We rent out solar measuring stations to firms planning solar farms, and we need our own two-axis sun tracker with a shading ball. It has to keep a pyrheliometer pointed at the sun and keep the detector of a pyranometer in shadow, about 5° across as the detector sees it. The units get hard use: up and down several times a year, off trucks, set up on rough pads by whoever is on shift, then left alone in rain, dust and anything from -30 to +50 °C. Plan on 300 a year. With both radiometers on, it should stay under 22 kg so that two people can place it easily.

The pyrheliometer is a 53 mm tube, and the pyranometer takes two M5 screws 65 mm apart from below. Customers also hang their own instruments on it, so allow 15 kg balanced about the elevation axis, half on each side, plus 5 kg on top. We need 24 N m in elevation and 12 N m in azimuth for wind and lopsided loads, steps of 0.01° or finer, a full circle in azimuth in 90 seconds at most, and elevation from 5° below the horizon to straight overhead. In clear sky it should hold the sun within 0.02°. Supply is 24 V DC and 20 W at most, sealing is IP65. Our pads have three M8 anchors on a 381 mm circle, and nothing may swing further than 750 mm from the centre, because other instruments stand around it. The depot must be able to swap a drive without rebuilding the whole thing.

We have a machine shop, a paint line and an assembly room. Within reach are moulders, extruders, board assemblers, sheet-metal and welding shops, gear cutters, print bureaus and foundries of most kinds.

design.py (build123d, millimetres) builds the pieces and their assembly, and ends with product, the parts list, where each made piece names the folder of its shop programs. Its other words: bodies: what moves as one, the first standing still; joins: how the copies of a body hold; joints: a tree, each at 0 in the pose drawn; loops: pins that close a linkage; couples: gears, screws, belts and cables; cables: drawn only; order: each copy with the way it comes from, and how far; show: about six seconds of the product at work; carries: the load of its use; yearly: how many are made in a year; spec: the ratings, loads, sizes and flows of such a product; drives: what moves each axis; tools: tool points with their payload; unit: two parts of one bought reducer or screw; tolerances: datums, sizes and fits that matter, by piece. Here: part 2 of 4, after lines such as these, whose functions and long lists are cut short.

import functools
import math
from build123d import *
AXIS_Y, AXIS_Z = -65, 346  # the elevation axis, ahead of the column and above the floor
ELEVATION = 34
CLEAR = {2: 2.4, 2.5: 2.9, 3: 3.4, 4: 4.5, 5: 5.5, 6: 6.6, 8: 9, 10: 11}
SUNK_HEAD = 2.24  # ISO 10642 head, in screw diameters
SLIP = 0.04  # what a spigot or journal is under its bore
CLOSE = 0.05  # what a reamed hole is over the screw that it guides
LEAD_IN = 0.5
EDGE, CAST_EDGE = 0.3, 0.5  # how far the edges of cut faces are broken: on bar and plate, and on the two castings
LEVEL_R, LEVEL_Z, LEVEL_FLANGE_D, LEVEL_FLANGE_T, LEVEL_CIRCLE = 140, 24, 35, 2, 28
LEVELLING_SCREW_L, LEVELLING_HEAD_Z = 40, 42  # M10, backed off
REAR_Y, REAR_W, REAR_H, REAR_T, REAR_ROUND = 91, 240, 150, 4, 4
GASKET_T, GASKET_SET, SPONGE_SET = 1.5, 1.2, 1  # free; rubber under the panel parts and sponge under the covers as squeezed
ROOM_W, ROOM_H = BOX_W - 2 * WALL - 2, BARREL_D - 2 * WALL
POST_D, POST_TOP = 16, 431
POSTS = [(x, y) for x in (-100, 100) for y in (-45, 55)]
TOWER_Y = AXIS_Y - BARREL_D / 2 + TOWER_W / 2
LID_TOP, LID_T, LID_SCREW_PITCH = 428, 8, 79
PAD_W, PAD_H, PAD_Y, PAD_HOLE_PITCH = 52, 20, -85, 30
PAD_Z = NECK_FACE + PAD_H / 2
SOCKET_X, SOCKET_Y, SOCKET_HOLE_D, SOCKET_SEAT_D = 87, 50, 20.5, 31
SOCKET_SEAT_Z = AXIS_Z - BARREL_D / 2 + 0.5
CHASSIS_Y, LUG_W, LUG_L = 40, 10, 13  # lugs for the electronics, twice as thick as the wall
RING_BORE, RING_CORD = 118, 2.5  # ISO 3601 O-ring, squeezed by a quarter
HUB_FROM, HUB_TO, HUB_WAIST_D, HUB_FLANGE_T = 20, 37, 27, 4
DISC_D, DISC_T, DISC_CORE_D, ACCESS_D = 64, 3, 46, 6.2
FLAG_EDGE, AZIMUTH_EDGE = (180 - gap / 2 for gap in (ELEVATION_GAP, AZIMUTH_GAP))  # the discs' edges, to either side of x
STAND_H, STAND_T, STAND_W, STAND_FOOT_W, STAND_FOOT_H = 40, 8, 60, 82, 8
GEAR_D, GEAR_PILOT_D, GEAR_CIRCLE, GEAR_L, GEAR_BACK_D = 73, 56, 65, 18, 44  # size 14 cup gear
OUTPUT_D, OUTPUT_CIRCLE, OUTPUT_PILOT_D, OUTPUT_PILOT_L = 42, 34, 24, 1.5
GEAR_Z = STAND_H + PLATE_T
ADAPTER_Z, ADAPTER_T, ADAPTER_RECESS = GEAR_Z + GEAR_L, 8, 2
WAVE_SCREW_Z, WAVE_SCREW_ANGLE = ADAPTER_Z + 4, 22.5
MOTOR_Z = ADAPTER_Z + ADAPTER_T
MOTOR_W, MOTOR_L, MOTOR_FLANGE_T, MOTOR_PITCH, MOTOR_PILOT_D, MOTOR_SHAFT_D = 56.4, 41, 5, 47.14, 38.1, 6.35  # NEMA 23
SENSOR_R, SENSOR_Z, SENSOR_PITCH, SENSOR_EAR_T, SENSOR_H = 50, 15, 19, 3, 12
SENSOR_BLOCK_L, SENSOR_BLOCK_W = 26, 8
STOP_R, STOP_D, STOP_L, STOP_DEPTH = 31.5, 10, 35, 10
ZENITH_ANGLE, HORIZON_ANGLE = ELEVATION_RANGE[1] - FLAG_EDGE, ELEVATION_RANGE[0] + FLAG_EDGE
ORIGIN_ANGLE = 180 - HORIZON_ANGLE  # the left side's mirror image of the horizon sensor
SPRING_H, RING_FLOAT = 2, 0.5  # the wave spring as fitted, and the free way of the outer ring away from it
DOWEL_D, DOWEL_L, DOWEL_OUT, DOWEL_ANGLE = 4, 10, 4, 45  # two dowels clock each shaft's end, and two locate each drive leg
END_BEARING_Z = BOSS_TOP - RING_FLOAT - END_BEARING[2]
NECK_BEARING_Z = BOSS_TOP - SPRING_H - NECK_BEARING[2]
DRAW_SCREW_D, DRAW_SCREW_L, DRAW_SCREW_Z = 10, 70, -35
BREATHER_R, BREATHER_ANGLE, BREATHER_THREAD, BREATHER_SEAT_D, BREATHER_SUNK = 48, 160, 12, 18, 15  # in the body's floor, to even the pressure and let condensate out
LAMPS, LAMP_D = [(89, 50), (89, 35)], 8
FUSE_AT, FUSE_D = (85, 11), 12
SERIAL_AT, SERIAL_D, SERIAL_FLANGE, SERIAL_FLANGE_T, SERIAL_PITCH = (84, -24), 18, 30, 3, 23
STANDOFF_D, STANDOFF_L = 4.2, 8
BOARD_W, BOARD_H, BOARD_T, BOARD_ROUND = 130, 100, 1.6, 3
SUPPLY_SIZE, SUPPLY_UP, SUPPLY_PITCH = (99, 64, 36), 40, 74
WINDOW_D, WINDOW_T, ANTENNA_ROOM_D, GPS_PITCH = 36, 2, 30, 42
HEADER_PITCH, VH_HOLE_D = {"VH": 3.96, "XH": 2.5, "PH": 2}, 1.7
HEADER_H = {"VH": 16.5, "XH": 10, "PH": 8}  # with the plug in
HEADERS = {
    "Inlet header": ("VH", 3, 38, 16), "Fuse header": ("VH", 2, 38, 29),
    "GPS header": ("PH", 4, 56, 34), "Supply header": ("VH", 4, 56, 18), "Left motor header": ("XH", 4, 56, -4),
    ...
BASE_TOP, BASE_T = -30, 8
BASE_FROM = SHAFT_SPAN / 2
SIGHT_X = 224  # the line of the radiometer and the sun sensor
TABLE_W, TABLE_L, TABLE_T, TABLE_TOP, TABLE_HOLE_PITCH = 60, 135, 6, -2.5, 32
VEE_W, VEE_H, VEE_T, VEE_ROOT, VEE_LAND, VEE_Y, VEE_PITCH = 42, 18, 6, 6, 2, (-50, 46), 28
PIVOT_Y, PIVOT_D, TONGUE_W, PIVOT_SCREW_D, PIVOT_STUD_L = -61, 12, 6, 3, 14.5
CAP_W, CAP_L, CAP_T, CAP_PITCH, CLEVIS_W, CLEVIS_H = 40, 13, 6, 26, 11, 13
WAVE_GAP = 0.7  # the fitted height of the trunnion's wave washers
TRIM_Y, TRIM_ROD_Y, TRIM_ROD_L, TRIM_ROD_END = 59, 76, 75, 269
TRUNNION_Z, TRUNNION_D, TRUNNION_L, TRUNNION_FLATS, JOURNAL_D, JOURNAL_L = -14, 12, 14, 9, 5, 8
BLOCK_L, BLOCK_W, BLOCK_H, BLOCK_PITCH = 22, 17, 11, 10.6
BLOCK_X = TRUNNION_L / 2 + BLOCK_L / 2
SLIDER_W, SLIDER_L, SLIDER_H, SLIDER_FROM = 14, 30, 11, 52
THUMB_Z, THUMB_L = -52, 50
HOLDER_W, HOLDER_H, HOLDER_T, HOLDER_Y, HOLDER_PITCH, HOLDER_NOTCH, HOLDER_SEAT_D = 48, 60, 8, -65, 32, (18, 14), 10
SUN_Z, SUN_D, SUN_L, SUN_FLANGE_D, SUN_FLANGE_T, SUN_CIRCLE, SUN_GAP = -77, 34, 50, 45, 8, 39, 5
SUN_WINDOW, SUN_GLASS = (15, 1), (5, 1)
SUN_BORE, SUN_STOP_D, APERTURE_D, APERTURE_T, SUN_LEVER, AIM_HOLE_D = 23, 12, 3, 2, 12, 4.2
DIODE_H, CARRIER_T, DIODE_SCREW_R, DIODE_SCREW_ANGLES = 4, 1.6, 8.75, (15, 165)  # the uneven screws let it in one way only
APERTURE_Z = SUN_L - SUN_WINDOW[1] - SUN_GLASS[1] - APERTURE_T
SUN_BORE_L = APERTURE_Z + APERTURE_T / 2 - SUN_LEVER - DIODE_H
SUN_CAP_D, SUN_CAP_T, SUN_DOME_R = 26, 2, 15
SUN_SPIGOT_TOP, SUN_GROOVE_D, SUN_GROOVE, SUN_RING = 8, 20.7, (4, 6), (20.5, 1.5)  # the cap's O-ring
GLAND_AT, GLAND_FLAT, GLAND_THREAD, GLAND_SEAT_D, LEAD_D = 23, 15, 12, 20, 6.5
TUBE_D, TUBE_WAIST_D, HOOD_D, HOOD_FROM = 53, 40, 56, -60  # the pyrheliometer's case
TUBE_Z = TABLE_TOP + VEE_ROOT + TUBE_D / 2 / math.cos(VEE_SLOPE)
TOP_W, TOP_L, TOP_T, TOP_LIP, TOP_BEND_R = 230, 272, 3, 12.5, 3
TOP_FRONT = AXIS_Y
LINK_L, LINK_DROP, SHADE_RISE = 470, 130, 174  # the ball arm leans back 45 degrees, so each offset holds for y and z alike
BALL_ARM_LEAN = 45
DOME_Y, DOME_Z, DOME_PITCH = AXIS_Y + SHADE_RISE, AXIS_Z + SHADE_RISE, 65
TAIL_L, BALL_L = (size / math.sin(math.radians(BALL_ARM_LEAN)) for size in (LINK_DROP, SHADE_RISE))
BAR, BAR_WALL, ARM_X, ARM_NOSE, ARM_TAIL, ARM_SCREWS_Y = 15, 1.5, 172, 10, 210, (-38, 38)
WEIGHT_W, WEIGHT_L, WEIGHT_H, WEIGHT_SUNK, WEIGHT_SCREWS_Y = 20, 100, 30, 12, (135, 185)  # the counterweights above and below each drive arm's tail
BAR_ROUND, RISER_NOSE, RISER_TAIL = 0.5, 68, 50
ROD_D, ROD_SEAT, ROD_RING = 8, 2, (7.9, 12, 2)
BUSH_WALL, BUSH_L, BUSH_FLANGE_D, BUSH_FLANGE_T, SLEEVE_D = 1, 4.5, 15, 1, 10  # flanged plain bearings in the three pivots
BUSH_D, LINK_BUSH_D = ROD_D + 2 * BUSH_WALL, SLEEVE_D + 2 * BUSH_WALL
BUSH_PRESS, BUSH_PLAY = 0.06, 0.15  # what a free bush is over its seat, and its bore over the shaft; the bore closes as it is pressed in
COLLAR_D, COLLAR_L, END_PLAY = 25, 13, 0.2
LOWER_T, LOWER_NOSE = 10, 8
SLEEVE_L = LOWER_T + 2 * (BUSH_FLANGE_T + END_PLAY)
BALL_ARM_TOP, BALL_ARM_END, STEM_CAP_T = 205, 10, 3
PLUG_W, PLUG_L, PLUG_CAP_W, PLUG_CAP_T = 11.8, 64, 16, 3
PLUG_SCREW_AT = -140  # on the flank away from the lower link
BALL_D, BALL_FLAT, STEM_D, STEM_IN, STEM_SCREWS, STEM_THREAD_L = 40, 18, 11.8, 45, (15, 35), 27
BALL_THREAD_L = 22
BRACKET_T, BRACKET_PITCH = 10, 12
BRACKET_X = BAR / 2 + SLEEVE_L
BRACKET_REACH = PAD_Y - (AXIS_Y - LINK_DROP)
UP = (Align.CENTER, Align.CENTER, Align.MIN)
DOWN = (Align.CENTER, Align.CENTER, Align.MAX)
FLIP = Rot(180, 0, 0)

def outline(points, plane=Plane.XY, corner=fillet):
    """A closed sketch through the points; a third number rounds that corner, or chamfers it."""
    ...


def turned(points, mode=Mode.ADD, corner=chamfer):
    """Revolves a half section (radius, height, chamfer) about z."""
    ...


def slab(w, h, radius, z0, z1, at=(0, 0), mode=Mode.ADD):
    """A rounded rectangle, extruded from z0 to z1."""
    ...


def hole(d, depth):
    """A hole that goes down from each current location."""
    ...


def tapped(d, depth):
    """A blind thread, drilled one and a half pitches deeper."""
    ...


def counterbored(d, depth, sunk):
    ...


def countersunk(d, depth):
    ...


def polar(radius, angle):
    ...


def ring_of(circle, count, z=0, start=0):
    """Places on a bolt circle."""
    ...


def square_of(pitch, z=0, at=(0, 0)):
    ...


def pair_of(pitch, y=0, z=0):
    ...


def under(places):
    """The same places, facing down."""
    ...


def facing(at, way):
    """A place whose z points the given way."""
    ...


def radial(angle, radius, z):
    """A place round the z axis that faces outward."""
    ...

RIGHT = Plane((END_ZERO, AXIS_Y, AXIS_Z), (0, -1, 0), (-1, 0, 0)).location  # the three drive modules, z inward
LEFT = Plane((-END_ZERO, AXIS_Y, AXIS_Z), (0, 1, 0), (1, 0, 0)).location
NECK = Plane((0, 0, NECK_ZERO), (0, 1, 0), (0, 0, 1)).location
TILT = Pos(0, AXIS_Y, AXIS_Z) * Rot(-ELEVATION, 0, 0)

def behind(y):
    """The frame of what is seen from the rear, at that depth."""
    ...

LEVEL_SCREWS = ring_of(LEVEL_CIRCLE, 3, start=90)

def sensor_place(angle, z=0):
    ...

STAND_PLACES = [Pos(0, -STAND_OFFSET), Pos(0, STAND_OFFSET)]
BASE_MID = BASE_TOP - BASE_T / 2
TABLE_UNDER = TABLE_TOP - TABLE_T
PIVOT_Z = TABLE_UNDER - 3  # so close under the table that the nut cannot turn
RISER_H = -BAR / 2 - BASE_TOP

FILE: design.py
def make_arm_riser():
    with BuildPart() as riser:
        with Locations((0, (RISER_TAIL - RISER_NOSE) / 2)):
            Box(BAR, RISER_TAIL + RISER_NOSE, RISER_H, align=UP)
        with Locations([(0, y, RISER_H) for y in ARM_SCREWS_Y]):
            hole(CLEAR[6], RISER_H)
    return riser.part


BLOCK_SCREWS = [Pos(side * BLOCK_X, TRIM_Y + y * BLOCK_PITCH / 2) for side in (-1, 1) for y in (-1, 1)]
VEE_SCREWS = [place for y in VEE_Y for place in pair_of(VEE_PITCH, y)]


def make_instrument_table():
    x, y = TABLE_W / 2, TABLE_L / 2
    with BuildPart() as table:
        extrude(outline([(-x, -y, 5), (x, -y, 5), (x, y), (-x, y)], corner=chamfer), TABLE_T)
        slab(CLEVIS_W + 1, 2 * CAP_L + 3, 2.2, 0, TABLE_T, (0, PIVOT_Y - CAP_L / 2), Mode.SUBTRACT)
        with Locations((0, 0, TABLE_T)):
            with Locations([(0, k * TABLE_HOLE_PITCH) for k in (-1, 0, 1)]):
                hole(20, TABLE_T / 2)
                hole(CLEAR[5], TABLE_T)
            with Locations((0, TRIM_Y)):
                hole(13, TABLE_T)
            with Locations(BLOCK_SCREWS + pair_of(CAP_PITCH, PIVOT_Y)):
                hole(3, TABLE_T)
        with Locations(under(VEE_SCREWS)):
            countersunk(3, TABLE_T)
    return table.part


def make_vee_block():
    half = VEE_W / 2
    with BuildPart() as vee:
        extrude(outline([(-half, 0), (half, 0), (half, VEE_H), (half - VEE_LAND, VEE_H), (0, VEE_ROOT, 5), (VEE_LAND - half, VEE_H), (-half, VEE_H)], Plane.XZ), VEE_T / 2, both=True)
        with Locations(under(pair_of(VEE_PITCH))):
            tapped(3, 7)
    return vee.part


POST_SHOULDER = TABLE_TOP - CLEVIS_H - BASE_TOP - 1
POST_H = TABLE_TOP - BASE_TOP - 3


def make_pivot_post():
    """The table swings sideways about the post, and nods about the screw in its tongue."""
    with BuildPart() as post:
        turned([(0, -PIVOT_STUD_L), (3, -PIVOT_STUD_L, 0.6), (3, 0), (PIVOT_D / 2, 0, EDGE), (PIVOT_D / 2, POST_H, EDGE), (0, POST_H)])
        with Locations(pair_of(TONGUE_W - SLIP + PIVOT_D, z=POST_SHOULDER)):
            Box(PIVOT_D, 2 * PIVOT_D, POST_H, align=UP, mode=Mode.SUBTRACT)
        with Locations(facing((PIVOT_D / 2, 0, PIVOT_Z - BASE_TOP), (1, 0, 0))):
            hole(PIVOT_SCREW_D + CLOSE, PIVOT_D)
    return post.part


def make_pivot_cap():
    """Lies on the table; its two cheeks hang through the notch and spring onto the tongue."""
    with BuildPart() as cap:
        Box(CAP_W, CAP_L, CAP_T, align=UP)
        Box(CLEVIS_W, CAP_L, CLEVIS_H, align=DOWN)
        Box(TONGUE_W, CAP_L, CLEVIS_H, align=DOWN, mode=Mode.SUBTRACT)
        with Locations(facing((CLEVIS_W / 2, 0, PIVOT_Z - TABLE_TOP), (1, 0, 0))):
            hole(PIVOT_SCREW_D + CLOSE, CLEVIS_W)
        with Locations(pair_of(CAP_PITCH, z=CAP_T)):
            countersunk(3, CAP_T)
    return cap.part


def make_trunnion():
    """Its upper shoulder stands back for the wave washer."""
    body, end, pin = TRUNNION_L / 2, TRUNNION_L / 2 + JOURNAL_L, (JOURNAL_D - SLIP) / 2
    with BuildPart() as trunnion:
        turned([(0, -end), (pin, -end, EDGE), (pin, -body), (TRUNNION_D / 2, -body, EDGE), (TRUNNION_D / 2, body - WAVE_GAP, EDGE), (pin, body - WAVE_GAP), (pin, end, EDGE), (0, end)])
        with Locations(pair_of(TRUNNION_FLATS + TRUNNION_D)):
            Box(TRUNNION_D, TRUNNION_D, TRUNNION_L, mode=Mode.SUBTRACT)
        with Locations(radial(0, TRUNNION_D / 2, 0)):
            hole(5 + CLOSE, TRUNNION_D)
    return trunnion.part


def make_trunnion_block():
    with BuildPart() as block:
        Box(BLOCK_L, BLOCK_W, BLOCK_H)
        with Locations(facing((BLOCK_L / 2, 0, 0), (1, 0, 0))):
            hole(JOURNAL_D, BLOCK_L)
        with Locations([(0, side * BLOCK_PITCH / 2, BLOCK_H / 2) for side in (-1, 1)]):
            hole(CLEAR[3], BLOCK_H)
    return block.part


def make_trim_slider():
    """Two knurled nuts on the trim rod set it sideways; the thumb screw in it sets the table's height."""
    with BuildPart() as slider:
        with Locations((0, SLIDER_FROM + SLIDER_L / 2 - TRIM_Y)):
            Box(SLIDER_W, SLIDER_L, SLIDER_H)
        with Locations((0, 0, SLIDER_H / 2)):
            hole(5, SLIDER_H)
        with Locations(facing((SLIDER_W / 2, TRIM_ROD_Y - TRIM_Y, 0), (1, 0, 0))):
            hole(4.2, SLIDER_W)
    return slider.part


HOLDER_TOP = BASE_TOP - BASE_T - SUN_Z


def make_sensor_holder():
    """Built about the sun sensor's line, with its sun side up."""
    half, notch, bottom = HOLDER_W / 2, HOLDER_NOTCH[0] / 2, HOLDER_TOP - HOLDER_H
    with BuildPart() as holder:
        side = [(half, bottom, 5), (half, HOLDER_TOP), (notch, HOLDER_TOP), (notch, HOLDER_TOP - HOLDER_NOTCH[1], 4)]
        extrude(outline(side + [(-x, *rest) for x, *rest in reversed(side)]), HOLDER_T)
        with Locations((0, 0, HOLDER_T)):
            hole(HOLDER_SEAT_D, HOLDER_T)
            with Locations(ring_of(SUN_CIRCLE, 3, start=90)):
                hole(AIM_HOLE_D, HOLDER_T)
        with Locations([facing((side * HOLDER_PITCH / 2, HOLDER_TOP, HOLDER_T / 2), (0, 1, 0)) for side in (-1, 1)]):
            tapped(4, 9.4)
    return holder.part


GLAND_PLACE = radial(-90, GLAND_FLAT, GLAND_AT)
DIODE_SCREWS = [Pos(*polar(DIODE_SCREW_R, angle)) for angle in DIODE_SCREW_ANGLES]


def make_sun_barrel():
    r, window, glass, ledge = SUN_D / 2, SUN_WINDOW[0] / 2 + 0.1, SUN_GLASS[0] / 2 + 0.1, SUN_L - SUN_WINDOW[1]
    with BuildPart() as barrel:
        turned([(SUN_CAP_D / 2, 0), (SUN_FLANGE_D / 2, 0, EDGE), (SUN_FLANGE_D / 2, SUN_FLANGE_T, LEAD_IN), (r, SUN_FLANGE_T), (r, SUN_L, 5), (window, SUN_L), (window, ledge),
                (glass, ledge), (glass, APERTURE_Z + APERTURE_T), (APERTURE_D / 2, APERTURE_Z + APERTURE_T), (APERTURE_D / 2, APERTURE_Z), (SUN_STOP_D / 2, APERTURE_Z),
                (SUN_STOP_D / 2, SUN_BORE_L), (SUN_BORE / 2, SUN_BORE_L), (SUN_BORE / 2, SUN_CAP_T, LEAD_IN), (SUN_CAP_D / 2, SUN_CAP_T)])
        with Locations((0, 0, SUN_BORE_L)), Locations(under(DIODE_SCREWS)):
            tapped(2, 5)
        with Locations(ring_of(SUN_CIRCLE, 3, SUN_FLANGE_T, 90)):
            hole(3, SUN_FLANGE_T)
        with Locations(GLAND_PLACE):
            Cylinder(GLAND_SEAT_D / 2, r, align=UP, mode=Mode.SUBTRACT)
            hole(GLAND_THREAD, GLAND_FLAT)
    return barrel.part


def make_sun_cap():
    """Its dome rocks in the holder's seat when the three screws aim the sensor, and their pull keeps it in the barrel."""
    rim, spigot, root = SUN_CAP_D / 2 - 0.05, (SUN_BORE - SLIP) / 2, SUN_GROOVE_D / 2
    centre = math.sqrt(SUN_DOME_R ** 2 - (HOLDER_SEAT_D / 2) ** 2) - SUN_GAP
    with BuildPart() as cap:
        with Locations((0, 0, centre)):
            Sphere(SUN_DOME_R)
        split(bisect_by=Plane.XY, keep=Keep.BOTTOM)
        turned([(0, 0), (rim, 0), (rim, SUN_CAP_T), (spigot, SUN_CAP_T), (spigot, SUN_GROOVE[0]), (root, SUN_GROOVE[0]), (root, SUN_GROOVE[1]), (spigot, SUN_GROOVE[1]),
                (spigot, SUN_SPIGOT_TOP, LEAD_IN), (0, SUN_SPIGOT_TOP)])
    return cap.part


# ================================================================ top plate and shade linkage
def make_top_plate():
    """Built about the column, on its underside."""
    x, low = TOP_W / 2, TOP_T - TOP_LIP
    with BuildPart() as plate:
        side = [(x - TOP_T, 0, TOP_BEND_R), (x - TOP_T, low), (x, low), (x, TOP_T, TOP_BEND_R + TOP_T)]
        extrude(outline(side + [(-a, *rest) for a, *rest in reversed(side)], Plane.XZ.offset(-TOP_FRONT)), TOP_L, (0, 1, 0))
        with Locations([(*at, TOP_T) for at in POSTS]):
            hole(CLEAR[4], TOP_T)
        with Locations(pair_of(DOME_PITCH, DOME_Y, TOP_T)):
            hole(CLEAR[5], TOP_T)
    return plate.part


def make_drive_arm():
    """Runs from the elevation axis toward -y; turned over, it is the left one."""
    with BuildPart() as arm:
        with Locations((0, (ARM_TAIL - LINK_L - ARM_NOSE) / 2)):
            Box(BAR, ARM_TAIL + LINK_L + ARM_NOSE, BAR)
        with Locations([(0, y, BAR / 2) for y in WEIGHT_SCREWS_Y]):
            hole(CLEAR[6], BAR)
        with Locations([(0, y, BAR / 2) for y in ARM_SCREWS_Y]):
            hole(6, BAR)
        with Locations(facing((-BAR / 2, -LINK_L, 0), (-1, 0, 0))):
            hole(CLEAR[4], BAR)
            hole(ROD_D + 0.1, ROD_SEAT)
    return arm.part


def make_upper_weight():
    """Lies on the drive arm's tail; its screws go through the arm into the lower weight."""
    with BuildPart() as weight:
        with Locations((0, ARM_TAIL - WEIGHT_L / 2)):
            Box(WEIGHT_W, WEIGHT_L, WEIGHT_H, align=UP)
        with Locations([(0, y, WEIGHT_H) for y in WEIGHT_SCREWS_Y]):
            counterbored(6, WEIGHT_H, WEIGHT_SUNK)
    return weight.part


def make_lower_weight():
    with BuildPart() as weight:
        with Locations((0, ARM_TAIL - WEIGHT_L / 2)):
            Box(WEIGHT_W, WEIGHT_L, WEIGHT_H, align=DOWN)
        with Locations([(0, y, 0) for y in WEIGHT_SCREWS_Y]):
            tapped(6, 14)
    return weight.part


ROD_HALF = ARM_X - BAR / 2 + ROD_SEAT
ROD_ENDS = [Pos(0, 0, ROD_HALF), Pos(0, 0, -ROD_HALF) * FLIP]


def make_cross_rod():
    with BuildPart() as rod:
        turned([(0, -ROD_HALF), (ROD_D / 2, -ROD_HALF, EDGE), (ROD_D / 2, ROD_HALF, EDGE), (0, ROD_HALF)])
        with Locations(ROD_ENDS):
            tapped(4, 12.5)
    return rod.part


def make_rod_collar():
    with BuildPart() as collar:
        turned([(ROD_D / 2 + 0.05, 0, EDGE), (COLLAR_D / 2, 0, 1), (COLLAR_D / 2, COLLAR_L, 1), (ROD_D / 2 + 0.05, COLLAR_L, EDGE)])
        with Locations(radial(0, COLLAR_D / 2, COLLAR_L / 2)):
            hole(4, COLLAR_D / 2)
    return collar.part


def across(z, side=1, width=BAR):
    """A place on the right or left flank of a bar that stands along z."""
    return facing((side * width / 2, 0, z), (side, 0, 0))


TUBE_END = -TAIL_L - BALL_ARM_END


def make_ball_arm():
    """Stands along z, from the cross rod. Stem and plug are bedded in sealant, and a hole in the underside drains it just above the plug"""
    with BuildPart() as arm:
        with BuildSketch(Plane.XY.offset(TUBE_END)):
            RectangleRounded(BAR, BAR, BAR_ROUND)
            Rectangle(BAR - 2 * BAR_WALL, BAR - 2 * BAR_WALL, mode=Mode.SUBTRACT)
        extrude(amount=BALL_ARM_TOP - TUBE_END)
        with Locations(across(0)):
            hole(BUSH_D, BAR)
        with Locations(across(-TAIL_L)):
            hole(6.4, BAR_WALL)
        with Locations([across(PLUG_SCREW_AT, -1)] + [across(BALL_ARM_TOP - z, -1) for z in STEM_SCREWS]):
            hole(CLEAR[4], BAR_WALL)
        with Locations(facing((0, BAR / 2, TUBE_END + PLUG_L + 1.5), (0, 1, 0))):
            hole(CLEAR[4], BAR_WALL)
    return arm.part


def make_tail_plug():
    """Closes the ball arm and carries the threads of the tail pivot and of its own screw."""
    with BuildPart() as plug:
        Box(PLUG_CAP_W, PLUG_CAP_W, PLUG_CAP_T, align=DOWN)
        Box(PLUG_W, PLUG_W, PLUG_L, align=UP)
        for z, d in ((-TAIL_L, 6), (PLUG_SCREW_AT, 4)):
            with Locations(across(z - TUBE_END, width=PLUG_W)):
                hole(d, PLUG_W)
    return plug.part


STEM_SHOULDER = BALL_L - BALL_FLAT - 7 - BALL_ARM_TOP


def make_ball_stem():
    """Built from the ball arm's mouth, which its square collar closes."""
    top = STEM_SHOULDER + STEM_THREAD_L
    with BuildPart() as stem:
        turned([(0, -STEM_IN), (STEM_D / 2, -STEM_IN, LEAD_IN), (STEM_D / 2, STEM_SHOULDER, EDGE), (3.9, STEM_SHOULDER), (3.9, STEM_SHOULDER + 2.5),
                (5, STEM_SHOULDER + 2.5), (5, top, 1), (0, top)])
        slab(BAR, BAR, BAR_ROUND, 0, STEM_CAP_T)
        with Locations([across(-z, -1, STEM_D) for z in STEM_SCREWS]):
            hole(4, STEM_D)
    return stem.part


def make_shade_ball():
    with BuildPart() as ball:
        Sphere(BALL_D / 2)
        split(bisect_by=Plane.XY.offset(-BALL_FLAT), keep=Keep.TOP)
        with Locations(Pos(0, 0, -BALL_FLAT) * FLIP):
            tapped(10, BALL_THREAD_L)
    return ball.part


def make_lower_link():
    """Runs from the bracket's pivot toward -y."""
    with BuildPart() as link:
        with Locations((0, -LINK_L / 2)):
            Box(LOWER_T, LINK_L + 2 * LOWER_NOSE, BAR)
        with Locations([facing((LOWER_T / 2, y, 0), (1, 0, 0)) for y in (0, -LINK_L)]):
            hole(LINK_BUSH_D, LOWER_T)
    return link.part


def make_pivot_sleeve():
    with BuildPart() as sleeve:
        turned([(3.05, 0), (SLEEVE_D / 2, 0, 0.2), (SLEEVE_D / 2, SLEEVE_L, 0.2), (3.05, SLEEVE_L)])
    return sleeve.part


def make_bracket_plate():
    """Lies on the neck's pad, with z away from it."""
    with BuildPart() as plate:
        with Locations(((BRACKET_X - PAD_W / 2) / 2, 0)):
            Box(BRACKET_X + PAD_W / 2, PAD_H, BRACKET_T, align=UP)
        with Locations(pair_of(PAD_HOLE_PITCH, z=BRACKET_T)):
            hole(CLEAR[5], BRACKET_T)
        with Locations([facing((BRACKET_X, side * BRACKET_PITCH / 2, BRACKET_T / 2), (1, 0, 0)) for side in (-1, 1)]):
            tapped(4, 11.2)
    return plate.part


def make_bracket_arm():
    """Its x runs from the pad's face to the rear; its z is outward."""
    with BuildPart() as arm:
        nose = -BRACKET_REACH - PAD_H / 2
        extrude(outline([(0, -PAD_H / 2), (0, PAD_H / 2), (nose, PAD_H / 2, 6), (nose, -PAD_H / 2, 6)], corner=chamfer), BRACKET_T)
        with Locations((-BRACKET_REACH, 0, BRACKET_T)):
            hole(6.1, BRACKET_T)
        with Locations([(-BRACKET_T / 2, side * BRACKET_PITCH / 2, BRACKET_T) for side in (-1, 1)]):
            hole(CLEAR[4], BRACKET_T)
    return arm.part


# ================================================================ standard parts
CAP_HEAD = {3: (5.5, 2.5), 4: (7, 3), 5: (8.5, 4), 6: (10, 5), 10: (16, 8)}  # head and key
NUT_SIZE = {3: (5.5, 2.4, 4), 5: (8, 4.7, 6.2), 6: (10, 5.2, 7)}  # flats, metal and overall height
WASHER = {3: (3.2, 7, 0.5), 4: (4.3, 9, 0.8), 5: (5.3, 10, 1), 6: (6.4, 12, 1.6)}
WAVE_WASHER_T = 0.5


def hexagon(flats, z0, z1, mode=Mode.ADD):
    with BuildSketch(Plane.XY.offset(z0)) as sketch:
        RegularPolygon(flats / 2, 6, major_radius=False)
    extrude(sketch.sketch, z1 - z0, mode=mode)


def shank(d, length):
    return [(0, -length), (d / 2, -length, min(0.12 * d, 0.6))]


def make_cap_screw(d, length):
    head, key = CAP_HEAD[d]
    with BuildPart() as screw:
        turned([*shank(d, length), (d / 2, 0), (head / 2, 0), (head / 2, d, d / 10), (0, d)])
        hexagon(key, 0.45 * d, d, Mode.SUBTRACT)
    return screw.part


def make_button_screw(d, length):
    with BuildPart() as screw:
        turned([*shank(d, length), (d / 2, 0), (0.95 * d, 0), (0.95 * d, 0.08 * d), (0.75 * d, 0.35 * d), (0.4 * d, 0.55 * d), (0, 0.55 * d)])
        hexagon(0.64 * d, 0.2 * d, d, Mode.SUBTRACT)
    return screw.part


def make_pan_screw(d, length):
    head, high = {2: (4, 1.6), 2.5: (5, 2.1), 3: (5.6, 2.4)}[d]
    with BuildPart() as screw:
        turned([*shank(d, length), (d / 2, 0), (head / 2, 0), (head / 2, high, high / 2), (0, high)])
        with Locations(Pos(0, 0, high), Pos(0, 0, high) * Rot(0, 0, 90)):
            Box(d, d / 4, high / 2, align=DOWN, mode=Mode.SUBTRACT)
    return screw.part


def make_sunk_screw(d, length):
    with BuildPart() as screw:
        turned([*shank(d, length), (d / 2, (1 - SUNK_HEAD) * d / 2), (SUNK_HEAD * d / 2, 0), (0, 0)])
        hexagon(0.64 * d, -0.44 * d, 0, Mode.SUBTRACT)
    return screw.part


def make_set_screw(d, length):
    with BuildPart() as screw:
        turned([*shank(d, length), (d / 2, 0), (0, 0)])
        hexagon(d / 2, -0.39 * length, 0, Mode.SUBTRACT)
    return screw.part


def make_threaded_rod(d, length):
    with BuildPart() as rod:
        turned([*shank(d, length), (d / 2, 0), (0, 0)])
    return rod.part


def make_dowel(d, length):
    with BuildPart() as pin:
        turned([(0, 0), (d / 2, 0, d / 10), (d / 2, length, d / 10), (0, length)])
    return pin.part


def make_washer(bore, outside, thickness):
    with BuildPart() as washer:
        turned([(bore / 2, 0), (outside / 2, 0), (outside / 2, thickness), (bore / 2, thickness)])
    return washer.part


def make_nut(d, flats, height):
    with BuildPart() as nut:
        bevel = min(flats * 0.08, height / 3)
        turned([(d / 2, 0), (flats * 0.58, 0, bevel), (flats * 0.58, height, bevel), (d / 2, height)])
        hexagon(flats, 0, height, Mode.INTERSECT)
    return nut.part


def make_lock_nut(d):
    flats, height, top = NUT_SIZE[d]
    with BuildPart() as nut:
        add(make_nut(d, flats, height))
        turned([(d / 2, height), (0.47 * flats, height), (0.4 * flats, top), (d / 2, top)])
    return nut.part


def make_dome_nut():
    with BuildPart() as nut:
        add(make_nut(6, 10, 4.8))
        turned([(3, 4.8), (4.75, 4.8), (4.75, 12, 4.5), (0, 12), (0, 7.2), (3, 7.2)], corner=fillet)
    return nut.part


def knurled(d, z0, z1):
    with BuildSketch(Plane.XY.offset(z0)) as sketch:
        Circle(d / 2)
        with PolarLocations(d / 2 + 0.2, 24):
            Circle(0.6, mode=Mode.SUBTRACT)
    extrude(sketch.sketch, z1 - z0)


def make_knurled_nut(d):
    """DIN 467, low type."""
    with BuildPart() as nut:
        knurled(4 * d, 0, d)
        Cylinder(d / 2, d, align=UP, mode=Mode.SUBTRACT)
    return nut.part


def make_thumb_screw():
    """DIN 653 M5."""
    with BuildPart() as screw:
        knurled(20, 0, 4)
        turned([*shank(5, THUMB_L), (2.5, 0), (0, 0)])
    return screw.part


def make_levelling_screw():
    head, key = CAP_HEAD[10]
    with BuildPart() as screw:
        knurled(head, 0, 9)
        turned([(0, -LEVELLING_SCREW_L), (1, -LEVELLING_SCREW_L), (5, 4 - LEVELLING_SCREW_L), (5, 9), (head / 2 - 0.5, 9), (head / 2 - 1.5, 10), (0, 10)])
        hexagon(key, 4.5, 10, Mode.SUBTRACT)
    return screw.part


def make_inner_ring(bore, outside, width):
    with BuildPart() as ring:
        outer = (bore + 0.32 * (outside - bore)) / 2 + 0.01
        turned([(bore / 2, 0, LEAD_IN), (outer, 0), (outer, width), (bore / 2, width, LEAD_IN)])
    return ring.part


def make_outer_ring(bore, outside, width):
    with BuildPart() as ring:
        inner = (bore + 0.32 * (outside - bore)) / 2 + 0.3
        turned([(inner, 0), (outside / 2, 0, LEAD_IN), (outside / 2, width, LEAD_IN), (inner, width)])
    return ring.part


def make_lip_seal(shaft, outside, width):
    """Built from its back; the lip is toward +z."""
    r, rim = shaft / 2, outside / 2
    with BuildPart() as seal:
        turned([(r + 0.6, 0), (rim, 0), (rim, width), (rim - 1.2, width), (rim - 1.2, 1.5), (r + 1.6, 1.5), (r + 1.6, width - 0.6), (r + 0.6, width - 0.6), (r - 0.2, width - 1.6)])
    return seal.part


def make_o_ring(bore, cord):
    with BuildPart() as ring:
        Torus((bore + cord) / 2, cord / 2)
    return ring.part


BREATHER_L = 10


def make_breather():
    with BuildPart() as plug:
        turned([*shank(BREATHER_THREAD, BREATHER_L), (BREATHER_THREAD / 2, 0), (8.5, 0), (8.5, 5, LEAD_IN), (0, 5)])
        hexagon(6, 0, 5, Mode.SUBTRACT)
    return plug.part


def make_hex_pillar():
    with BuildPart() as pillar:
        hexagon(7, 0, STAND_H)
        turned([*shank(4, 8), (2, 0), (0, 0)])
        with Locations((0, 0, STAND_H)):
            hole(4, 10)
    return pillar.part


def make_flanged_bush(shaft):
    """Built from the face that it is pressed into."""
    with BuildPart() as bearing:
        bore, outside = (shaft + BUSH_PLAY) / 2, (shaft + BUSH_PRESS) / 2 + BUSH_WALL
        turned([(bore, -BUSH_L), (outside, -BUSH_L, EDGE), (outside, 0), (BUSH_FLANGE_D / 2, 0), (BUSH_FLANGE_D / 2, BUSH_FLANGE_T), (bore, BUSH_FLANGE_T)])
    return bearing.part


# ================================================================ bought units, with their insides
CUP_D, CUP_WALL, WAVE_HUB_D, SHAFT_FLAT = 36, 0.5, 14, 2.7


def make_gear_case():
    """Housing, outer race of the cross roller bearing and circular spline."""
    front, back = (GEAR_PILOT_D - SLIP) / 2, (GEAR_BACK_D - SLIP) / 2
    with BuildPart() as case:
        turned([(OUTPUT_D / 2 + 0.1, HUB_TO + 1), (front, HUB_TO + 1, LEAD_IN), (front, GEAR_Z), (GEAR_D / 2, GEAR_Z, EDGE), (GEAR_D / 2, ADAPTER_Z, EDGE), (back, ADAPTER_Z),
                (back, ADAPTER_Z + 1.5, EDGE), (CUP_D / 2 + 0.1, ADAPTER_Z + 1.5), (CUP_D / 2 + 0.1, ADAPTER_Z - 7), (CUP_D / 2 + 2, ADAPTER_Z - 7),
                (CUP_D / 2 + 2, GEAR_Z + 0.1), (OUTPUT_D / 2 + 0.1, GEAR_Z + 0.1)])
        with Locations(under(ring_of(GEAR_CIRCLE, 6, GEAR_Z)) + ring_of(GEAR_CIRCLE, 4, ADAPTER_Z)):
            hole(4, 8)
    return case.part


def make_gear_output():
    """Output flange and flexspline cup."""
    pilot, cup = (OUTPUT_PILOT_D - SLIP) / 2, CUP_D / 2
    with BuildPart() as output:
        turned([(0, HUB_TO - 1), (pilot, HUB_TO - 1, EDGE), (pilot, HUB_TO), (OUTPUT_D / 2, HUB_TO), (OUTPUT_D / 2, GEAR_Z), (cup, GEAR_Z), (cup, ADAPTER_Z - 1),
                (cup - CUP_WALL, ADAPTER_Z - 1), (cup - CUP_WALL, GEAR_Z + 2), (0, GEAR_Z + 2)])
        with Locations(under(ring_of(OUTPUT_CIRCLE, 6, HUB_TO, 30))):
            hole(3, 7.5)
    return output.part


def make_wave_generator():
    """The elliptical cam with its thin bearing; its set screw bears on the flat of the motor's shaft."""
    with BuildPart() as wave:
        with BuildSketch(Plane.XY.offset(ADAPTER_Z - 7)):
            Ellipse(CUP_D / 2 - CUP_WALL - 0.05, CUP_D / 2 - CUP_WALL - 0.45)
        extrude(amount=6)
        with Locations((0, 0, MOTOR_Z - 1.9)):
            Cylinder(WAVE_HUB_D / 2, ADAPTER_T, align=DOWN)
            hole(MOTOR_SHAFT_D, 2 * ADAPTER_T)
        with Locations(radial(0, WAVE_HUB_D / 2, WAVE_SCREW_Z)):
            hole(3, WAVE_HUB_D / 2)
    return wave.part


MOTOR_PLUG = (MOTOR_W / 2 + 8, 0, MOTOR_L - 8)


def make_motor_stator():
    with BuildPart() as stator:
        slab(MOTOR_W, MOTOR_W, 4, 0, MOTOR_L)
        with Locations(square_of(MOTOR_PITCH, MOTOR_FLANGE_T)):
            hole(5, MOTOR_FLANGE_T)
        for x in (-1, 1):
            for y in (-1, 1):
                slab(18, 18, 4, MOTOR_FLANGE_T, MOTOR_L, (x * MOTOR_W / 2, y * MOTOR_W / 2), Mode.SUBTRACT)
        Cylinder((MOTOR_PILOT_D - SLIP) / 2, 1.6, align=DOWN)
        with Locations(MOTOR_PLUG):
            Box(8, 16, 8, align=(Align.MAX, Align.CENTER, Align.CENTER))
        turned([(0, -2), (MOTOR_SHAFT_D / 2 + 0.05, -2), (MOTOR_SHAFT_D / 2 + 0.05, 8), (15.2, 8), (15.2, MOTOR_L - 8), (MOTOR_SHAFT_D / 2 + 0.05, MOTOR_L - 8),
                (MOTOR_SHAFT_D / 2 + 0.05, MOTOR_L), (0, MOTOR_L)], Mode.SUBTRACT)
    return stator.part


def make_motor_rotor():
    r = MOTOR_SHAFT_D / 2
    with BuildPart() as rotor:
        turned([(0, -20.6), (r, -20.6, EDGE), (r, 8.1), (15, 8.1), (15, MOTOR_L - 8.1), (r, MOTOR_L - 8.1), (r, MOTOR_L + 6, EDGE), (0, MOTOR_L + 6)])
        with Locations((SHAFT_FLAT, 0, -2)):
            Box(r, 2 * r, 20, align=(Align.MIN, Align.CENTER, Align.MAX), mode=Mode.SUBTRACT)
    return rotor.part

def make_photo_sensor():
    """T-shaped, with its slot toward +y."""
    with BuildPart() as sensor:
        Box(SENSOR_BLOCK_L, SENSOR_BLOCK_W - 1, SENSOR_EAR_T, align=UP)
        with Locations((0, 10)):
            Box(6, 27, SENSOR_H, align=UP)
        with Locations((0, 20, HUB_FROM + DISC_T / 2 - SENSOR_Z)):
            Box(6, 10, 5, mode=Mode.SUBTRACT)
        with Locations(pair_of(SENSOR_PITCH, z=SENSOR_EAR_T)):
            hole(3.2, SENSOR_EAR_T)
    return sensor.part


SUPPLY_TERMINALS = [(SUPPLY_SIZE[0] / 2, -8, -depth) for depth in (14, 23, 41, 50)]  # + in, - in, + out, - out


def make_supply():
    """Its screwed side is at z = 0 and its perforated lid toward +y."""
    long, deep, high = SUPPLY_SIZE
    with BuildPart() as supply:
        Box(long, high, deep, align=DOWN)
        with Locations((long / 2, high / 2, -5)):
            Box(14, high - 16, deep - 5, align=(Align.MAX, Align.MAX, Align.MAX), mode=Mode.SUBTRACT)
        with Locations((-7, high / 2 - 1, -5)):
            Box(long - 16, 14, deep - 6, align=(Align.CENTER, Align.MAX, Align.MAX), mode=Mode.SUBTRACT)
        with Locations(Plane((-7, high / 2, -deep / 2 - 2), (1, 0, 0), (0, 1, 0))), GridLocations(7.5, 7.5, 10, 7):
            hole(4.5, 1)
        with Locations(pair_of(SUPPLY_PITCH)):
            hole(3, 4.8)
    return supply.part


def make_header(series, ways):
    """A keyed JST header with its plug in; the row of pins runs along y."""
    wide, more = {"VH": (8.5, 3.9), "XH": (5.75, 4.9), "PH": (4.5, 3.9)}[series]
    long = (ways - 1) * HEADER_PITCH[series] + more
    with BuildPart() as header:
        Box(wide, long, HEADER_H[series] - 2, align=UP)
        Box(wide - 1.6, long - 0.6, HEADER_H[series], align=UP)
    return header.part


def make_gps_module():
    """Built from the face that lies on the lid."""
    with BuildPart() as module:
        Box(GPS_PITCH + 8, 32, 1.6, align=DOWN)
        Box(18, 18, 4, align=UP)
        with Locations((0, 0, -1.6)):
            Box(16, 12, 5, align=DOWN)
        with Locations(pair_of(GPS_PITCH)):
            hole(CLEAR[2], 1.6)
    return module.part


SOCKET_THREAD, SOCKET_INSIDE, SOCKET_NUT_T, SOCKET_FLANGE_D, SOCKET_FLANGE_T, PLUG_REACH = 20, 16, 4, 29, 4, 60


def make_panel_socket():
    """Built from the wall's outer face, with z outward."""
    r = SOCKET_THREAD / 2
    with BuildPart() as socket:
        turned([(0, -SOCKET_INSIDE), (r, -SOCKET_INSIDE, 1), (r, 0), (SOCKET_FLANGE_D / 2, 0), (SOCKET_FLANGE_D / 2, SOCKET_FLANGE_T, LEAD_IN), (r, SOCKET_FLANGE_T), (r, 17, LEAD_IN), (0, 17)])
    return socket.part


def make_cable_plug():
    r = SOCKET_THREAD / 2
    with BuildPart() as plug:
        turned([(r, 7), (13, 7, 1), (13, 21, 1), (10.5, 21), (9, 47), (0, 47), (0, 17), (r, 17)])
        turned([(0, 47), (12, 47, 2), (12, PLUG_REACH, 3), (0, PLUG_REACH)])
        with PolarLocations(13.5, 6), Locations((0, 0, 47)):
            Cylinder(3, 13, align=UP, mode=Mode.SUBTRACT)
    return plug.part


SERIAL_INSIDE, SERIAL_CAP_TOP, FUSE_INSIDE, LAMP_INSIDE = 12, 18, 32, 14
FUSE_FLANGE_D, LAMP_FLANGE_D = 18, 11


def make_serial_socket():
    with BuildPart() as socket:
        slab(SERIAL_FLANGE, SERIAL_FLANGE, 3, 0, SERIAL_FLANGE_T)
        turned([(0, -SERIAL_INSIDE), (SERIAL_D / 2, -SERIAL_INSIDE), (SERIAL_D / 2, 0), (10, 0), (10, 14, LEAD_IN), (0, 14)])
        with Locations(square_of(SERIAL_PITCH, SERIAL_FLANGE_T)):
            hole(3.2, SERIAL_FLANGE_T)
    return socket.part


def make_serial_gasket():
    with BuildPart() as sheet:
        slab(SERIAL_FLANGE, SERIAL_FLANGE, 3, 0, GASKET_T)
        with Locations((0, 0, GASKET_T)):
            hole(SERIAL_D, GASKET_T)
            with Locations(square_of(SERIAL_PITCH)):
                hole(3, GASKET_T)
    return sheet.part


def make_serial_cap():
    with BuildPart() as cap:
        knurled(25, 6, SERIAL_CAP_TOP - 2)
        Cylinder(10, 14, align=UP, mode=Mode.SUBTRACT)
        with Locations((0, 0, SERIAL_CAP_TOP)):
            Cylinder(3, 2, align=DOWN)
    return cap.part


def make_fuse_holder():
    r = FUSE_D / 2
    with BuildPart() as holder:
        turned([(0, -FUSE_INSIDE), (r - 1, -FUSE_INSIDE, 1), (r - 1, -14), (r, -14), (r, 0), (FUSE_FLANGE_D / 2, 0), (FUSE_FLANGE_D / 2, 3, LEAD_IN), (7.5, 3), (7.5, 13, 1), (0, 13)])
        with Locations((0, 0, 13)):
            Box(15, 1.5, 1.5, align=DOWN, mode=Mode.SUBTRACT)
    return holder.part


def make_lamp():
    r = LAMP_D / 2
    with BuildPart() as lamp:
        turned([(0, -LAMP_INSIDE), (r, -LAMP_INSIDE, LEAD_IN), (r, 0), (LAMP_FLANGE_D / 2, 0), (LAMP_FLANGE_D / 2, 1.2, LEAD_IN), (3, 1.2), (3, 3, 1.5), (0, 3)])
    return lamp.part


def make_bubble_level():
    with BuildPart() as level:
        turned([(0, 0), (LEVEL_FLANGE_D / 2, 0), (LEVEL_FLANGE_D / 2, LEVEL_FLANGE_T), (11, LEVEL_FLANGE_T), (11, 15, 1), (8, 15), (8, 14), (0, 14)])
        with Locations((0, 0, LEVEL_FLANGE_T)), Locations(LEVEL_SCREWS):
            hole(CLEAR[2.5], LEVEL_FLANGE_T)
    return level.part


GLAND_H = 16


def make_gland():
    with BuildPart() as gland:
        turned([(0, -5), (GLAND_THREAD / 2, -5), (GLAND_THREAD / 2, 0), (5.5, 0), (5.5, GLAND_H, 1), (0, GLAND_H)])
        hexagon(17, 0, 4)
        hexagon(13, 5, GLAND_H - 2)
        Cylinder(LEAD_D / 2, 2 * GLAND_H, mode=Mode.SUBTRACT)
    return gland.part


def make_disc(d, thickness):
    with BuildPart() as disc:
        Cylinder(d / 2, thickness, align=UP)
    return disc.part


DIODE_PLUG = (0, 1, -CARRIER_T - 2)


def make_photodiode():
    """Built from the face of its carrier; the plug on its back opens toward the gland."""
    with BuildPart() as diode:
        Cylinder((SUN_BORE - SLIP) / 2, CARRIER_T, align=DOWN)
        Cylinder(SUN_STOP_D / 2 - 0.5, DIODE_H, align=UP)
        with Locations(DIODE_PLUG):
            Box(10, 6, 4, align=(Align.CENTER, Align.MIN, Align.CENTER))
        with Locations(DIODE_SCREWS):
            hole(CLEAR[2], CARRIER_T)
    return diode.part


def make_tube_body():
    """The pyrheliometer, built along its line of sight, +z to the sun."""
    r, waist = TUBE_D / 2, TUBE_WAIST_D / 2
    with BuildPart() as body:
        turned([(0, -92), (6, -92), (6, -84), (r, -84, 3), (r, -42), (r - 0.8, -41.5), (r, -41), (r, -20), (waist, -6), (waist, 38), (r, 44), (r, -HOOD_FROM - 2), (0, -HOOD_FROM - 2)])
    return body.part


FRONT_SCREWS = ring_of(43, 3, start=30)


def make_tube_front():
    with BuildPart() as front:
        turned([(0, -2), (HOOD_D / 2, -2), (HOOD_D / 2, 0), (HOOD_D / 2 - 1.5, 0), (HOOD_D / 2 - 1.5, 3), (13, 3), (11, 5), (5.5, 5), (5.5, 2), (0, 2)])
        with Locations((0, 0, 3)), Locations(FRONT_SCREWS):
            hole(6, 3)
    return front.part


def make_tube_screw():
    """The head of a screw in the front ring."""
    with BuildPart() as head:
        turned([(0, 0), (3, 0), (3, 2.5, EDGE), (0, 2.5)])
        hexagon(2.5, 1, 2.5, Mode.SUBTRACT)
    return head.part


def make_tube_window():
    with BuildPart() as window:
        Cylinder(5.5, 2.5, align=UP)
    return window.part


def make_tube_hood():
    with BuildPart() as hood:
        turned([(HOOD_D / 2 - 1.5, 0), (HOOD_D / 2, 0), (HOOD_D / 2, 47), (HOOD_D / 2 - 1.5, 47)])
        split(bisect_by=Plane((0, -HOOD_D / 2, 8), z_dir=(0, -0.8, 1)), keep=Keep.BOTTOM)
    return hood.part


CLAMP_STUD_END = TUBE_Z - TABLE_UNDER + 7


def make_tube_clamp():
    """The ring round the pyrheliometer's waist, with the stud that goes through the table."""
    with BuildPart() as clamp:
        turned([(TUBE_WAIST_D / 2, -5), (TUBE_WAIST_D / 2 + 3, -5, LEAD_IN), (TUBE_WAIST_D / 2 + 3, 7, LEAD_IN), (TUBE_WAIST_D / 2, 7)])
        with Locations(radial(-20, TUBE_WAIST_D / 2 + 3, 1)):
            hole(6, 2.5)  # the seat of its locking screw
        with Locations(radial(-90, TUBE_WAIST_D / 2 + 1, 0)):
            Cylinder(4, 8, align=UP)
            Cylinder(2, CLAMP_STUD_END - TUBE_WAIST_D / 2 - 1, align=UP)
    return clamp.part


DOME_H, DOME_FLANGE = DOME_Z - POST_TOP - TOP_T, 16  # the detector and the screwed flange, above the top plate


def make_dome_body():
    """The pyranometer, built on its three feet."""
    with BuildPart() as body:
        turned([(0, 5), (27, 5), (27, DOME_FLANGE), (40, DOME_FLANGE), (40, DOME_FLANGE + 10), (27, DOME_FLANGE + 10), (27, DOME_H - 12), (20, DOME_H - 2), (0, DOME_H - 2)])
        with Locations(ring_of(70, 3, start=-90) + pair_of(DOME_PITCH)):
            Cylinder(4, DOME_FLANGE, align=UP)
        with Locations(under(pair_of(DOME_PITCH))):
            hole(CLEAR[5], DOME_FLANGE - 4)
            hole(5, DOME_FLANGE + 9)
    return body.part


def make_dome_shield():
    with BuildPart() as shield:
        turned([(46, 15), (48, 15), (46, DOME_H - 16, 8), (26, DOME_H + 1, 4), (20, DOME_H + 1), (20, DOME_H - 2), (25, DOME_H - 2), (44, DOME_H - 18)], corner=fillet)
        with Locations(Pos(*polar(40, -100), DOME_H)):
            hole(12, 20)  # the window over its level
    return shield.part


def make_dome_ring():
    with BuildPart() as ring:
        turned([(0, DOME_H - 2), (20, DOME_H - 2), (20, DOME_H + 1.2), (10, DOME_H + 3), (10, DOME_H), (0, DOME_H)])
    return ring.part


def make_dome_glass():
    with BuildPart() as glass:
        turned([(0, DOME_H), (10, DOME_H), (10, DOME_H + 14, 9.5), (0, DOME_H + 14)], corner=fillet)
    return glass.part


# ================================================================ where the copies stand
def on(frames, places=(Location(),)):
    """Each place in each frame."""
    return [frame * place for frame in frames for place in places]


def lift(z):
    return [Pos(0, 0, z)]


MODULES, ENDS = [RIGHT, LEFT, NECK], [RIGHT, LEFT]
OUTPUTS = [RIGHT * Rot(0, 0, ELEVATION), LEFT * Rot(0, 0, 180 - ELEVATION), NECK * Rot(0, 0, -AZIMUTH_EDGE)]  # what turns with each shaft
ROTORS = on(MODULES, [Rot(0, 0, WAVE_SCREW_ANGLE)])
MOTORS = [frame * Pos(0, 0, MOTOR_Z) * Rot(0, 0, angle) for frame, angle in zip(MODULES, (180, 0, -90))]  # the elevation motors' plugs toward the board, the azimuth motor's toward +x
LEGS = on(MODULES, STAND_PLACES[:1]) + [NECK * STAND_PLACES[1]]
SENSORS = [frame * sensor_place(angle) for frame, angle in ((RIGHT, ZENITH_ANGLE), (RIGHT, HORIZON_ANGLE), (LEFT, ORIGIN_ANGLE), (NECK, 0))]
END_BEARINGS, NECK_BEARING_PLACE = on(ENDS, lift(END_BEARING_Z)), NECK * Pos(0, 0, NECK_BEARING_Z)
LID = Pos(0, TOWER_Y, LID_TOP - LID_T)
PANEL, PANEL_INSIDE, PANEL_SEALED = behind(REAR_Y), behind(REAR_Y - REAR_T), behind(REAR_Y + GASKET_SET)
SQUEEZED, SPONGE = (Pos(0, 0, -(gap + GASKET_T) / 2) for gap in (GASKET_SET, SPONGE_SET))  # a gasket under a face
CHASSIS = behind(CHASSIS_Y)
BOARD = behind(CHASSIS_Y + STANDOFF_L)
SUPPLY = CHASSIS * Pos(0, SUPPLY_UP)
SOCKETS = under(pair_of(2 * SOCKET_X, SOCKET_Y, SOCKET_SEAT_Z - GASKET_SET))  # power, sun sensor
SOCKET_WALL = AXIS_Z - ROOM_H / 2 - SOCKET_SEAT_Z + GASKET_SET
SERIAL, FUSE, *LAMP_PLACES = (PANEL_SEALED * Pos(*at) for at in (SERIAL_AT, FUSE_AT, *LAMPS))

ARM_PLATES = [TILT * Plane((side * BASE_FROM, 0, 0), (0, side, 0), (side, 0, 0)).location for side in (1, -1)]
BASES = [TILT * Pos(side * BASE_FROM, 0, BASE_TOP - BASE_T) * Rot(0, 0, turn) for side, turn in ((1, 0), (-1, 180))]
SIGHT = TILT * Pos(SIGHT_X, 0)
TABLE = SIGHT * Pos(0, 0, TABLE_UNDER)
SUNWARD, OUTWARD = Rot(90, 0, 0), Rot(0, 90, 0)
HOLDER = SIGHT * Pos(0, HOLDER_Y + HOLDER_T / 2, SUN_Z) * SUNWARD
SUN = HOLDER * Pos(0, 0, HOLDER_T + SUN_GAP)
TUBE = SIGHT * Pos(0, 0, TUBE_Z) * SUNWARD
TRIM = SIGHT * Pos(0, TRIM_Y)
TRUNNION = TRIM * Pos(0, 0, TRUNNION_Z)
TRUNNION_SEATS = on([TRUNNION], under(lift(-TRUNNION_FLATS / 2)) + lift(TRUNNION_FLATS / 2))
TRIM_ROD = SIGHT * Pos(0, TRIM_ROD_Y, BASE_MID) * OUTWARD
PIVOT = SIGHT * Pos(0, PIVOT_Y)
CLEVIS = PIVOT * Pos(0, 0, PIVOT_Z) * OUTWARD
AIMING_SEATS = on([HOLDER], under(ring_of(SUN_CIRCLE, 3, start=90)))
DOME = Pos(0, DOME_Y, POST_TOP + TOP_T)

ROD = TILT * Pos(0, -LINK_L) * OUTWARD
BALL_ARM = Pos(ROD.position) * Rot(-BALL_ARM_LEAN, 0, 0)
LINK_FOOT = Pos(0, AXIS_Y - LINK_DROP, AXIS_Z - LINK_DROP)
LINK_PINS = on([LINK_FOOT, BALL_ARM * Pos(0, 0, -TAIL_L)], [OUTWARD])  # at the bracket, at the ball arm's tail
COLLARS = on([ROD], [side * Pos(0, 0, BAR / 2 + BUSH_FLANGE_T + END_PLAY) for side in (Location(), FLIP)])
BRACKET_PLATE = Pos(0, PAD_Y, PAD_Z) * SUNWARD
BRACKET_ARM = Plane((BRACKET_X, PAD_Y, PAD_Z), (0, 1, 0), (1, 0, 0)).location


def header_place(name):
    return BOARD * Pos(*HEADERS[name][2:], BOARD_T)


# ================================================================ the product
WHITE, BLACK, BARE, STEEL, BLACKENED = "white paint", "#1c1c1e paint", "aluminium", "stainless steel", "blackened steel"
ALLOY, CASTING, SHEET, TURNING = "aluminium 6061-T6", "aluminium A356", "aluminium 5052-H32", "stainless steel 303"


def made(material, finish, *names, **more):
    return {name: {"folder": name.lower().replace(" ", "_"), "material": material, "finish": finish, **more} for name in names}


def standard(what, *names, finish=STEEL):
    return {name: {"bought": what, "finish": finish} for name in names}


def unit(what, material, finish, grams, *threads, **more):
    return {"bought": what, "material": material, "finish": finish, "grams": grams, **({"threads": list(threads)} if threads else {}), **more}


def thread(d, pitch, depth, place=Location(), male=False):
    """A thread that goes down from the place."""
    return {"male": male, "d": d, "pitch": pitch, "from": point(place), "to": point(place, 0, 0, -depth)}


def point(frame, *at):
    return [round(v, 3) for v in (frame * Pos(*at or (0, 0, 0))).position]


def way(frame, *along):
    return [round(v, 5) for v in (frame * Pos(*along)).position - frame.position]


def copies(name, count, group=1):
    """The copies of a piece that belong to one module or side."""
    return [f"{name}-{(group - 1) * count + k + 1}" for k in range(count)]


def step(names, frame=Location(), along=(0, 0, 1), travel=30):
    return {"put": [names] if isinstance(names, str) else names, "from": way(frame, *along), "travel": travel}


# Bought units are ordered for -40 to +80 C; gears, motors, bearings and seals have low-temperature grease.
GEAR = "strain wave reducer, size 14, 100:1, high-torque type, 14 N m continuous, with cross roller output bearing"
MOTOR = "stepper motor NEMA 23, 1.8 deg, 0.6 N m, 0.9 A, 6.6 ohm, 24 V drive, double shaft"
PYRHELIOMETER, PYRANOMETER = "pyrheliometer, ISO 9060 class A, with clamp ring", "pyranometer, ISO 9060 class A, with sun shield"
SOCKET_THREADS = [thread(SOCKET_THREAD, 1.5, SOCKET_INSIDE, male=True), thread(SOCKET_THREAD, 1, 10, Pos(0, 0, 17), True)]
PLUG_THREAD = thread(SOCKET_THREAD, 1, 10, Pos(0, 0, 17))

PIECES = {
    **made(CASTING, WHITE, "Tripod", "Housing"),
    **made(ALLOY, WHITE, "End cover", "Neck cover", "Arm plate", "Mount base", "Arm foot", "Arm riser", "Instrument table", "Vee block", "Sensor holder"),
    **made(SHEET, WHITE, "Rear cover", "Top plate"),
    **made(SHEET, BARE, "Chassis"),
    **made(ALLOY, BARE, "Drive leg", "Drive plate", "Motor adapter", "Sensor block", "Pivot cap", "Trunnion block", "Trim slider", "Sun barrel", "Sun cap"),
    **made(ALLOY, BARE, "Bracket plate", "Bracket arm"),
    **made(ALLOY, BLACK, "Drive arm", "Ball arm", "Rod collar", "Tail plug", "Lower link"),
    **made("aluminium 7075-T6", BLACK, "Cross rod"),
    **made(ALLOY, BLACK, "Ball stem", threads=[thread(10, 1.5, STEM_THREAD_L - 2.5, Pos(0, 0, STEM_SHOULDER + STEM_THREAD_L), True)]),
    **made("acetal (POM)", "black plastic", "Shade ball", threads=[thread(10, 1.5, BALL_THREAD_L, Pos(0, 0, -BALL_FLAT) * FLIP)]),
    **made(TURNING, STEEL, "Azimuth shaft", "Elevation shaft", "Output hub", "Pivot post", "Trunnion", "Pivot sleeve", "Upper weight", "Lower weight"),
    **made("stainless steel 304", STEEL, "Seal plate", "End retainer", "Neck retainer"),
    **made("ASA", "#1166b8 plastic", "GPS lid"),
    **made("acrylic", "#39407a plastic", "Lid window"),
    **made("foam", "#d0d2d0 plastic", "Rear gasket", "Lid gasket"),  # light grey closed-cell EPDM sponge
    **made("FR4", "green", "Controller board"),

    # Fasteners are stainless A2, blackened where the linkage has them black; the draw screw is A4-80, and the screws of hub and gear are class 12.9 steel.
    # The screws of drives, mount and linkage, the trim rod and the trunnion's nuts get medium thread lock, which also seals the draw screw and the serial socket's
    # four through threads; the joins leave it out
    **standard(f"ISO4762 M{DRAW_SCREW_D}x{DRAW_SCREW_L}", "Draw screw"), **standard("ISO4762 M6x45", "Weight screw"),
    **standard("ISO4762 M6x35", "Bracket pivot screw", "Arm screw"), **standard("ISO4762 M6x25", "Tail pivot screw"), **standard("ISO4762 M6x18", "Column screw"),
    **standard("ISO4762 M5x25", "Pyranometer screw"), **standard("ISO4762 M5x20", "Pad screw"),
    **standard("ISO4762 M4x25", "Rod screw"), **standard("ISO4762 M4x20", "Bracket screw"), **standard("ISO4762 M4x16", "Leg screw"),
    **standard("ISO4762 M4x14", "Plate screw", "Adapter screw"),
    **standard("ISO4762 M4x12", "Motor screw", "Rear screw", "Shaft screw", "Base screw", "Holder screw"),
    **standard("ISO4762 M4x10", "End cover screw", "Neck cover screw", "Seal plate screw", "Chassis screw"),
    **standard("ISO4762 M3x25", "Sensor screw"), **standard("ISO4762 M3x20", "Aiming screw"), **standard("ISO4762 M3x16", "Block screw", "Clevis screw"),
    **standard("ISO4762 M4x12", "Gear screw", finish=BLACKENED), **standard("ISO4762 M3x10", "Hub screw", finish=BLACKENED),
    **standard("ISO7380 M4x12", "Top plate screw"), **standard("ISO7380 M4x10", "Stem screw"), **standard("ISO7380 M3x8", "Retainer screw"),
    **standard("ISO10642 M3x16", "Lid screw"), **standard("ISO10642 M3x12", "Pivot cap screw", "Vee screw"),
    **standard("ISO7045 M3x8", "Serial screw"), **standard("ISO7045 M3x6", "Supply screw", "Board screw"),
    **standard("ISO7045 M2.5x8", "Level screw"), **standard("ISO7045 M2x6", "GPS screw", "Diode screw"),
    **standard("ISO4026 M4x8", "Collar screw", finish=BLACKENED), **standard("ISO4026 M3x4", "Wave set screw"),
    **standard(f"ROD M4x{TRIM_ROD_L}", "Trim rod"), **standard(f"ISO2338 {STOP_D}x{STOP_L}", "Stop pin"),
    **standard(f"ISO2338 {DOWEL_D}x{DOWEL_L}", "Shaft dowel", "Leg dowel"), **standard("ISO10511 M3", "Clevis nut"),
    **standard("ISO7040 M5", "Trunnion nut"), **standard("ISO7040 M6", "Pivot nut"), **standard("DIN1587 M6", "Post nut"), **standard("ISO4035 M10", "Ball nut", finish=BLACKENED),
    **standard("ISO7089 M4", "Rod washer"), **standard("ISO7089 M5", "Trunnion washer"), **standard("ISO7089 M6", "Pivot washer"),
    **standard("ISO7089 M3", "Aiming washer"), **standard("ISO7089 M6", "Bracket washer", finish=BLACKENED),
    **standard("DIN137 M6", "Post washer"), **standard("DIN137 M5", "Trunnion spring"),
    **standard(f"STANDOFF M3x{STANDOFF_L}", "Standoff"),
    **standard("BEARING 6005", "Neck bearing inner", "Neck bearing outer", finish="steel"), **standard("BEARING 6805", "End bearing inner", "End bearing outer", finish="steel"),
    "Cover O-ring": {"bought": f"ORING {RING_BORE}x{RING_CORD}", "material": "silicone", "finish": "black rubber"},
    "Sun O-ring": {"bought": f"ORING {SUN_RING[0]}x{SUN_RING[1]}", "material": "silicone", "finish": "black rubber"},

    "End spring": unit(f"bearing preload wave spring for a 37 bore, 3.5 free, 100 N at {SPRING_H}", "stainless spring steel 301", STEEL, 1),
    "Neck spring": unit(f"bearing preload wave spring for a 47 bore, 3.5 free, 150 N at {SPRING_H}", "stainless spring steel 301", STEEL, 2),
    "End seal": unit("rotary shaft lip seal 25 x 32 x 5, low-temperature NBR, with stainless garter", "rubber NBR", "black rubber", 4),
    "Neck seal": unit("rotary shaft lip seal 30 x 40 x 7, low-temperature NBR, with stainless garter", "rubber NBR", "black rubber", 6),
    "Breather": unit("breather and drain plug M12 x 1.5, sintered element, IP66, with sealing ring", "stainless steel 316", STEEL, 13, thread(BREATHER_THREAD, 1.5, BREATHER_L, male=True)),
    "Levelling screw": unit(f"knurled socket head screw M10 x {LEVELLING_SCREW_L} with cone point", "stainless steel 304", STEEL, 35, thread(10, 1.5, LEVELLING_SCREW_L - 4, male=True)),
    "Rod ring": unit("push-on ring 7.9 x 12 x 2, for an 8 mm rod", "PA6", "black plastic", 0.2),
    "Rear shim": unit("shim washer DIN 988 4 x 8 x 1", "stainless steel 304", STEEL, 0.3),
    "Lid shim": unit("shim washer DIN 988 3 x 6 x 1", "stainless steel 304", STEEL, 0.2),
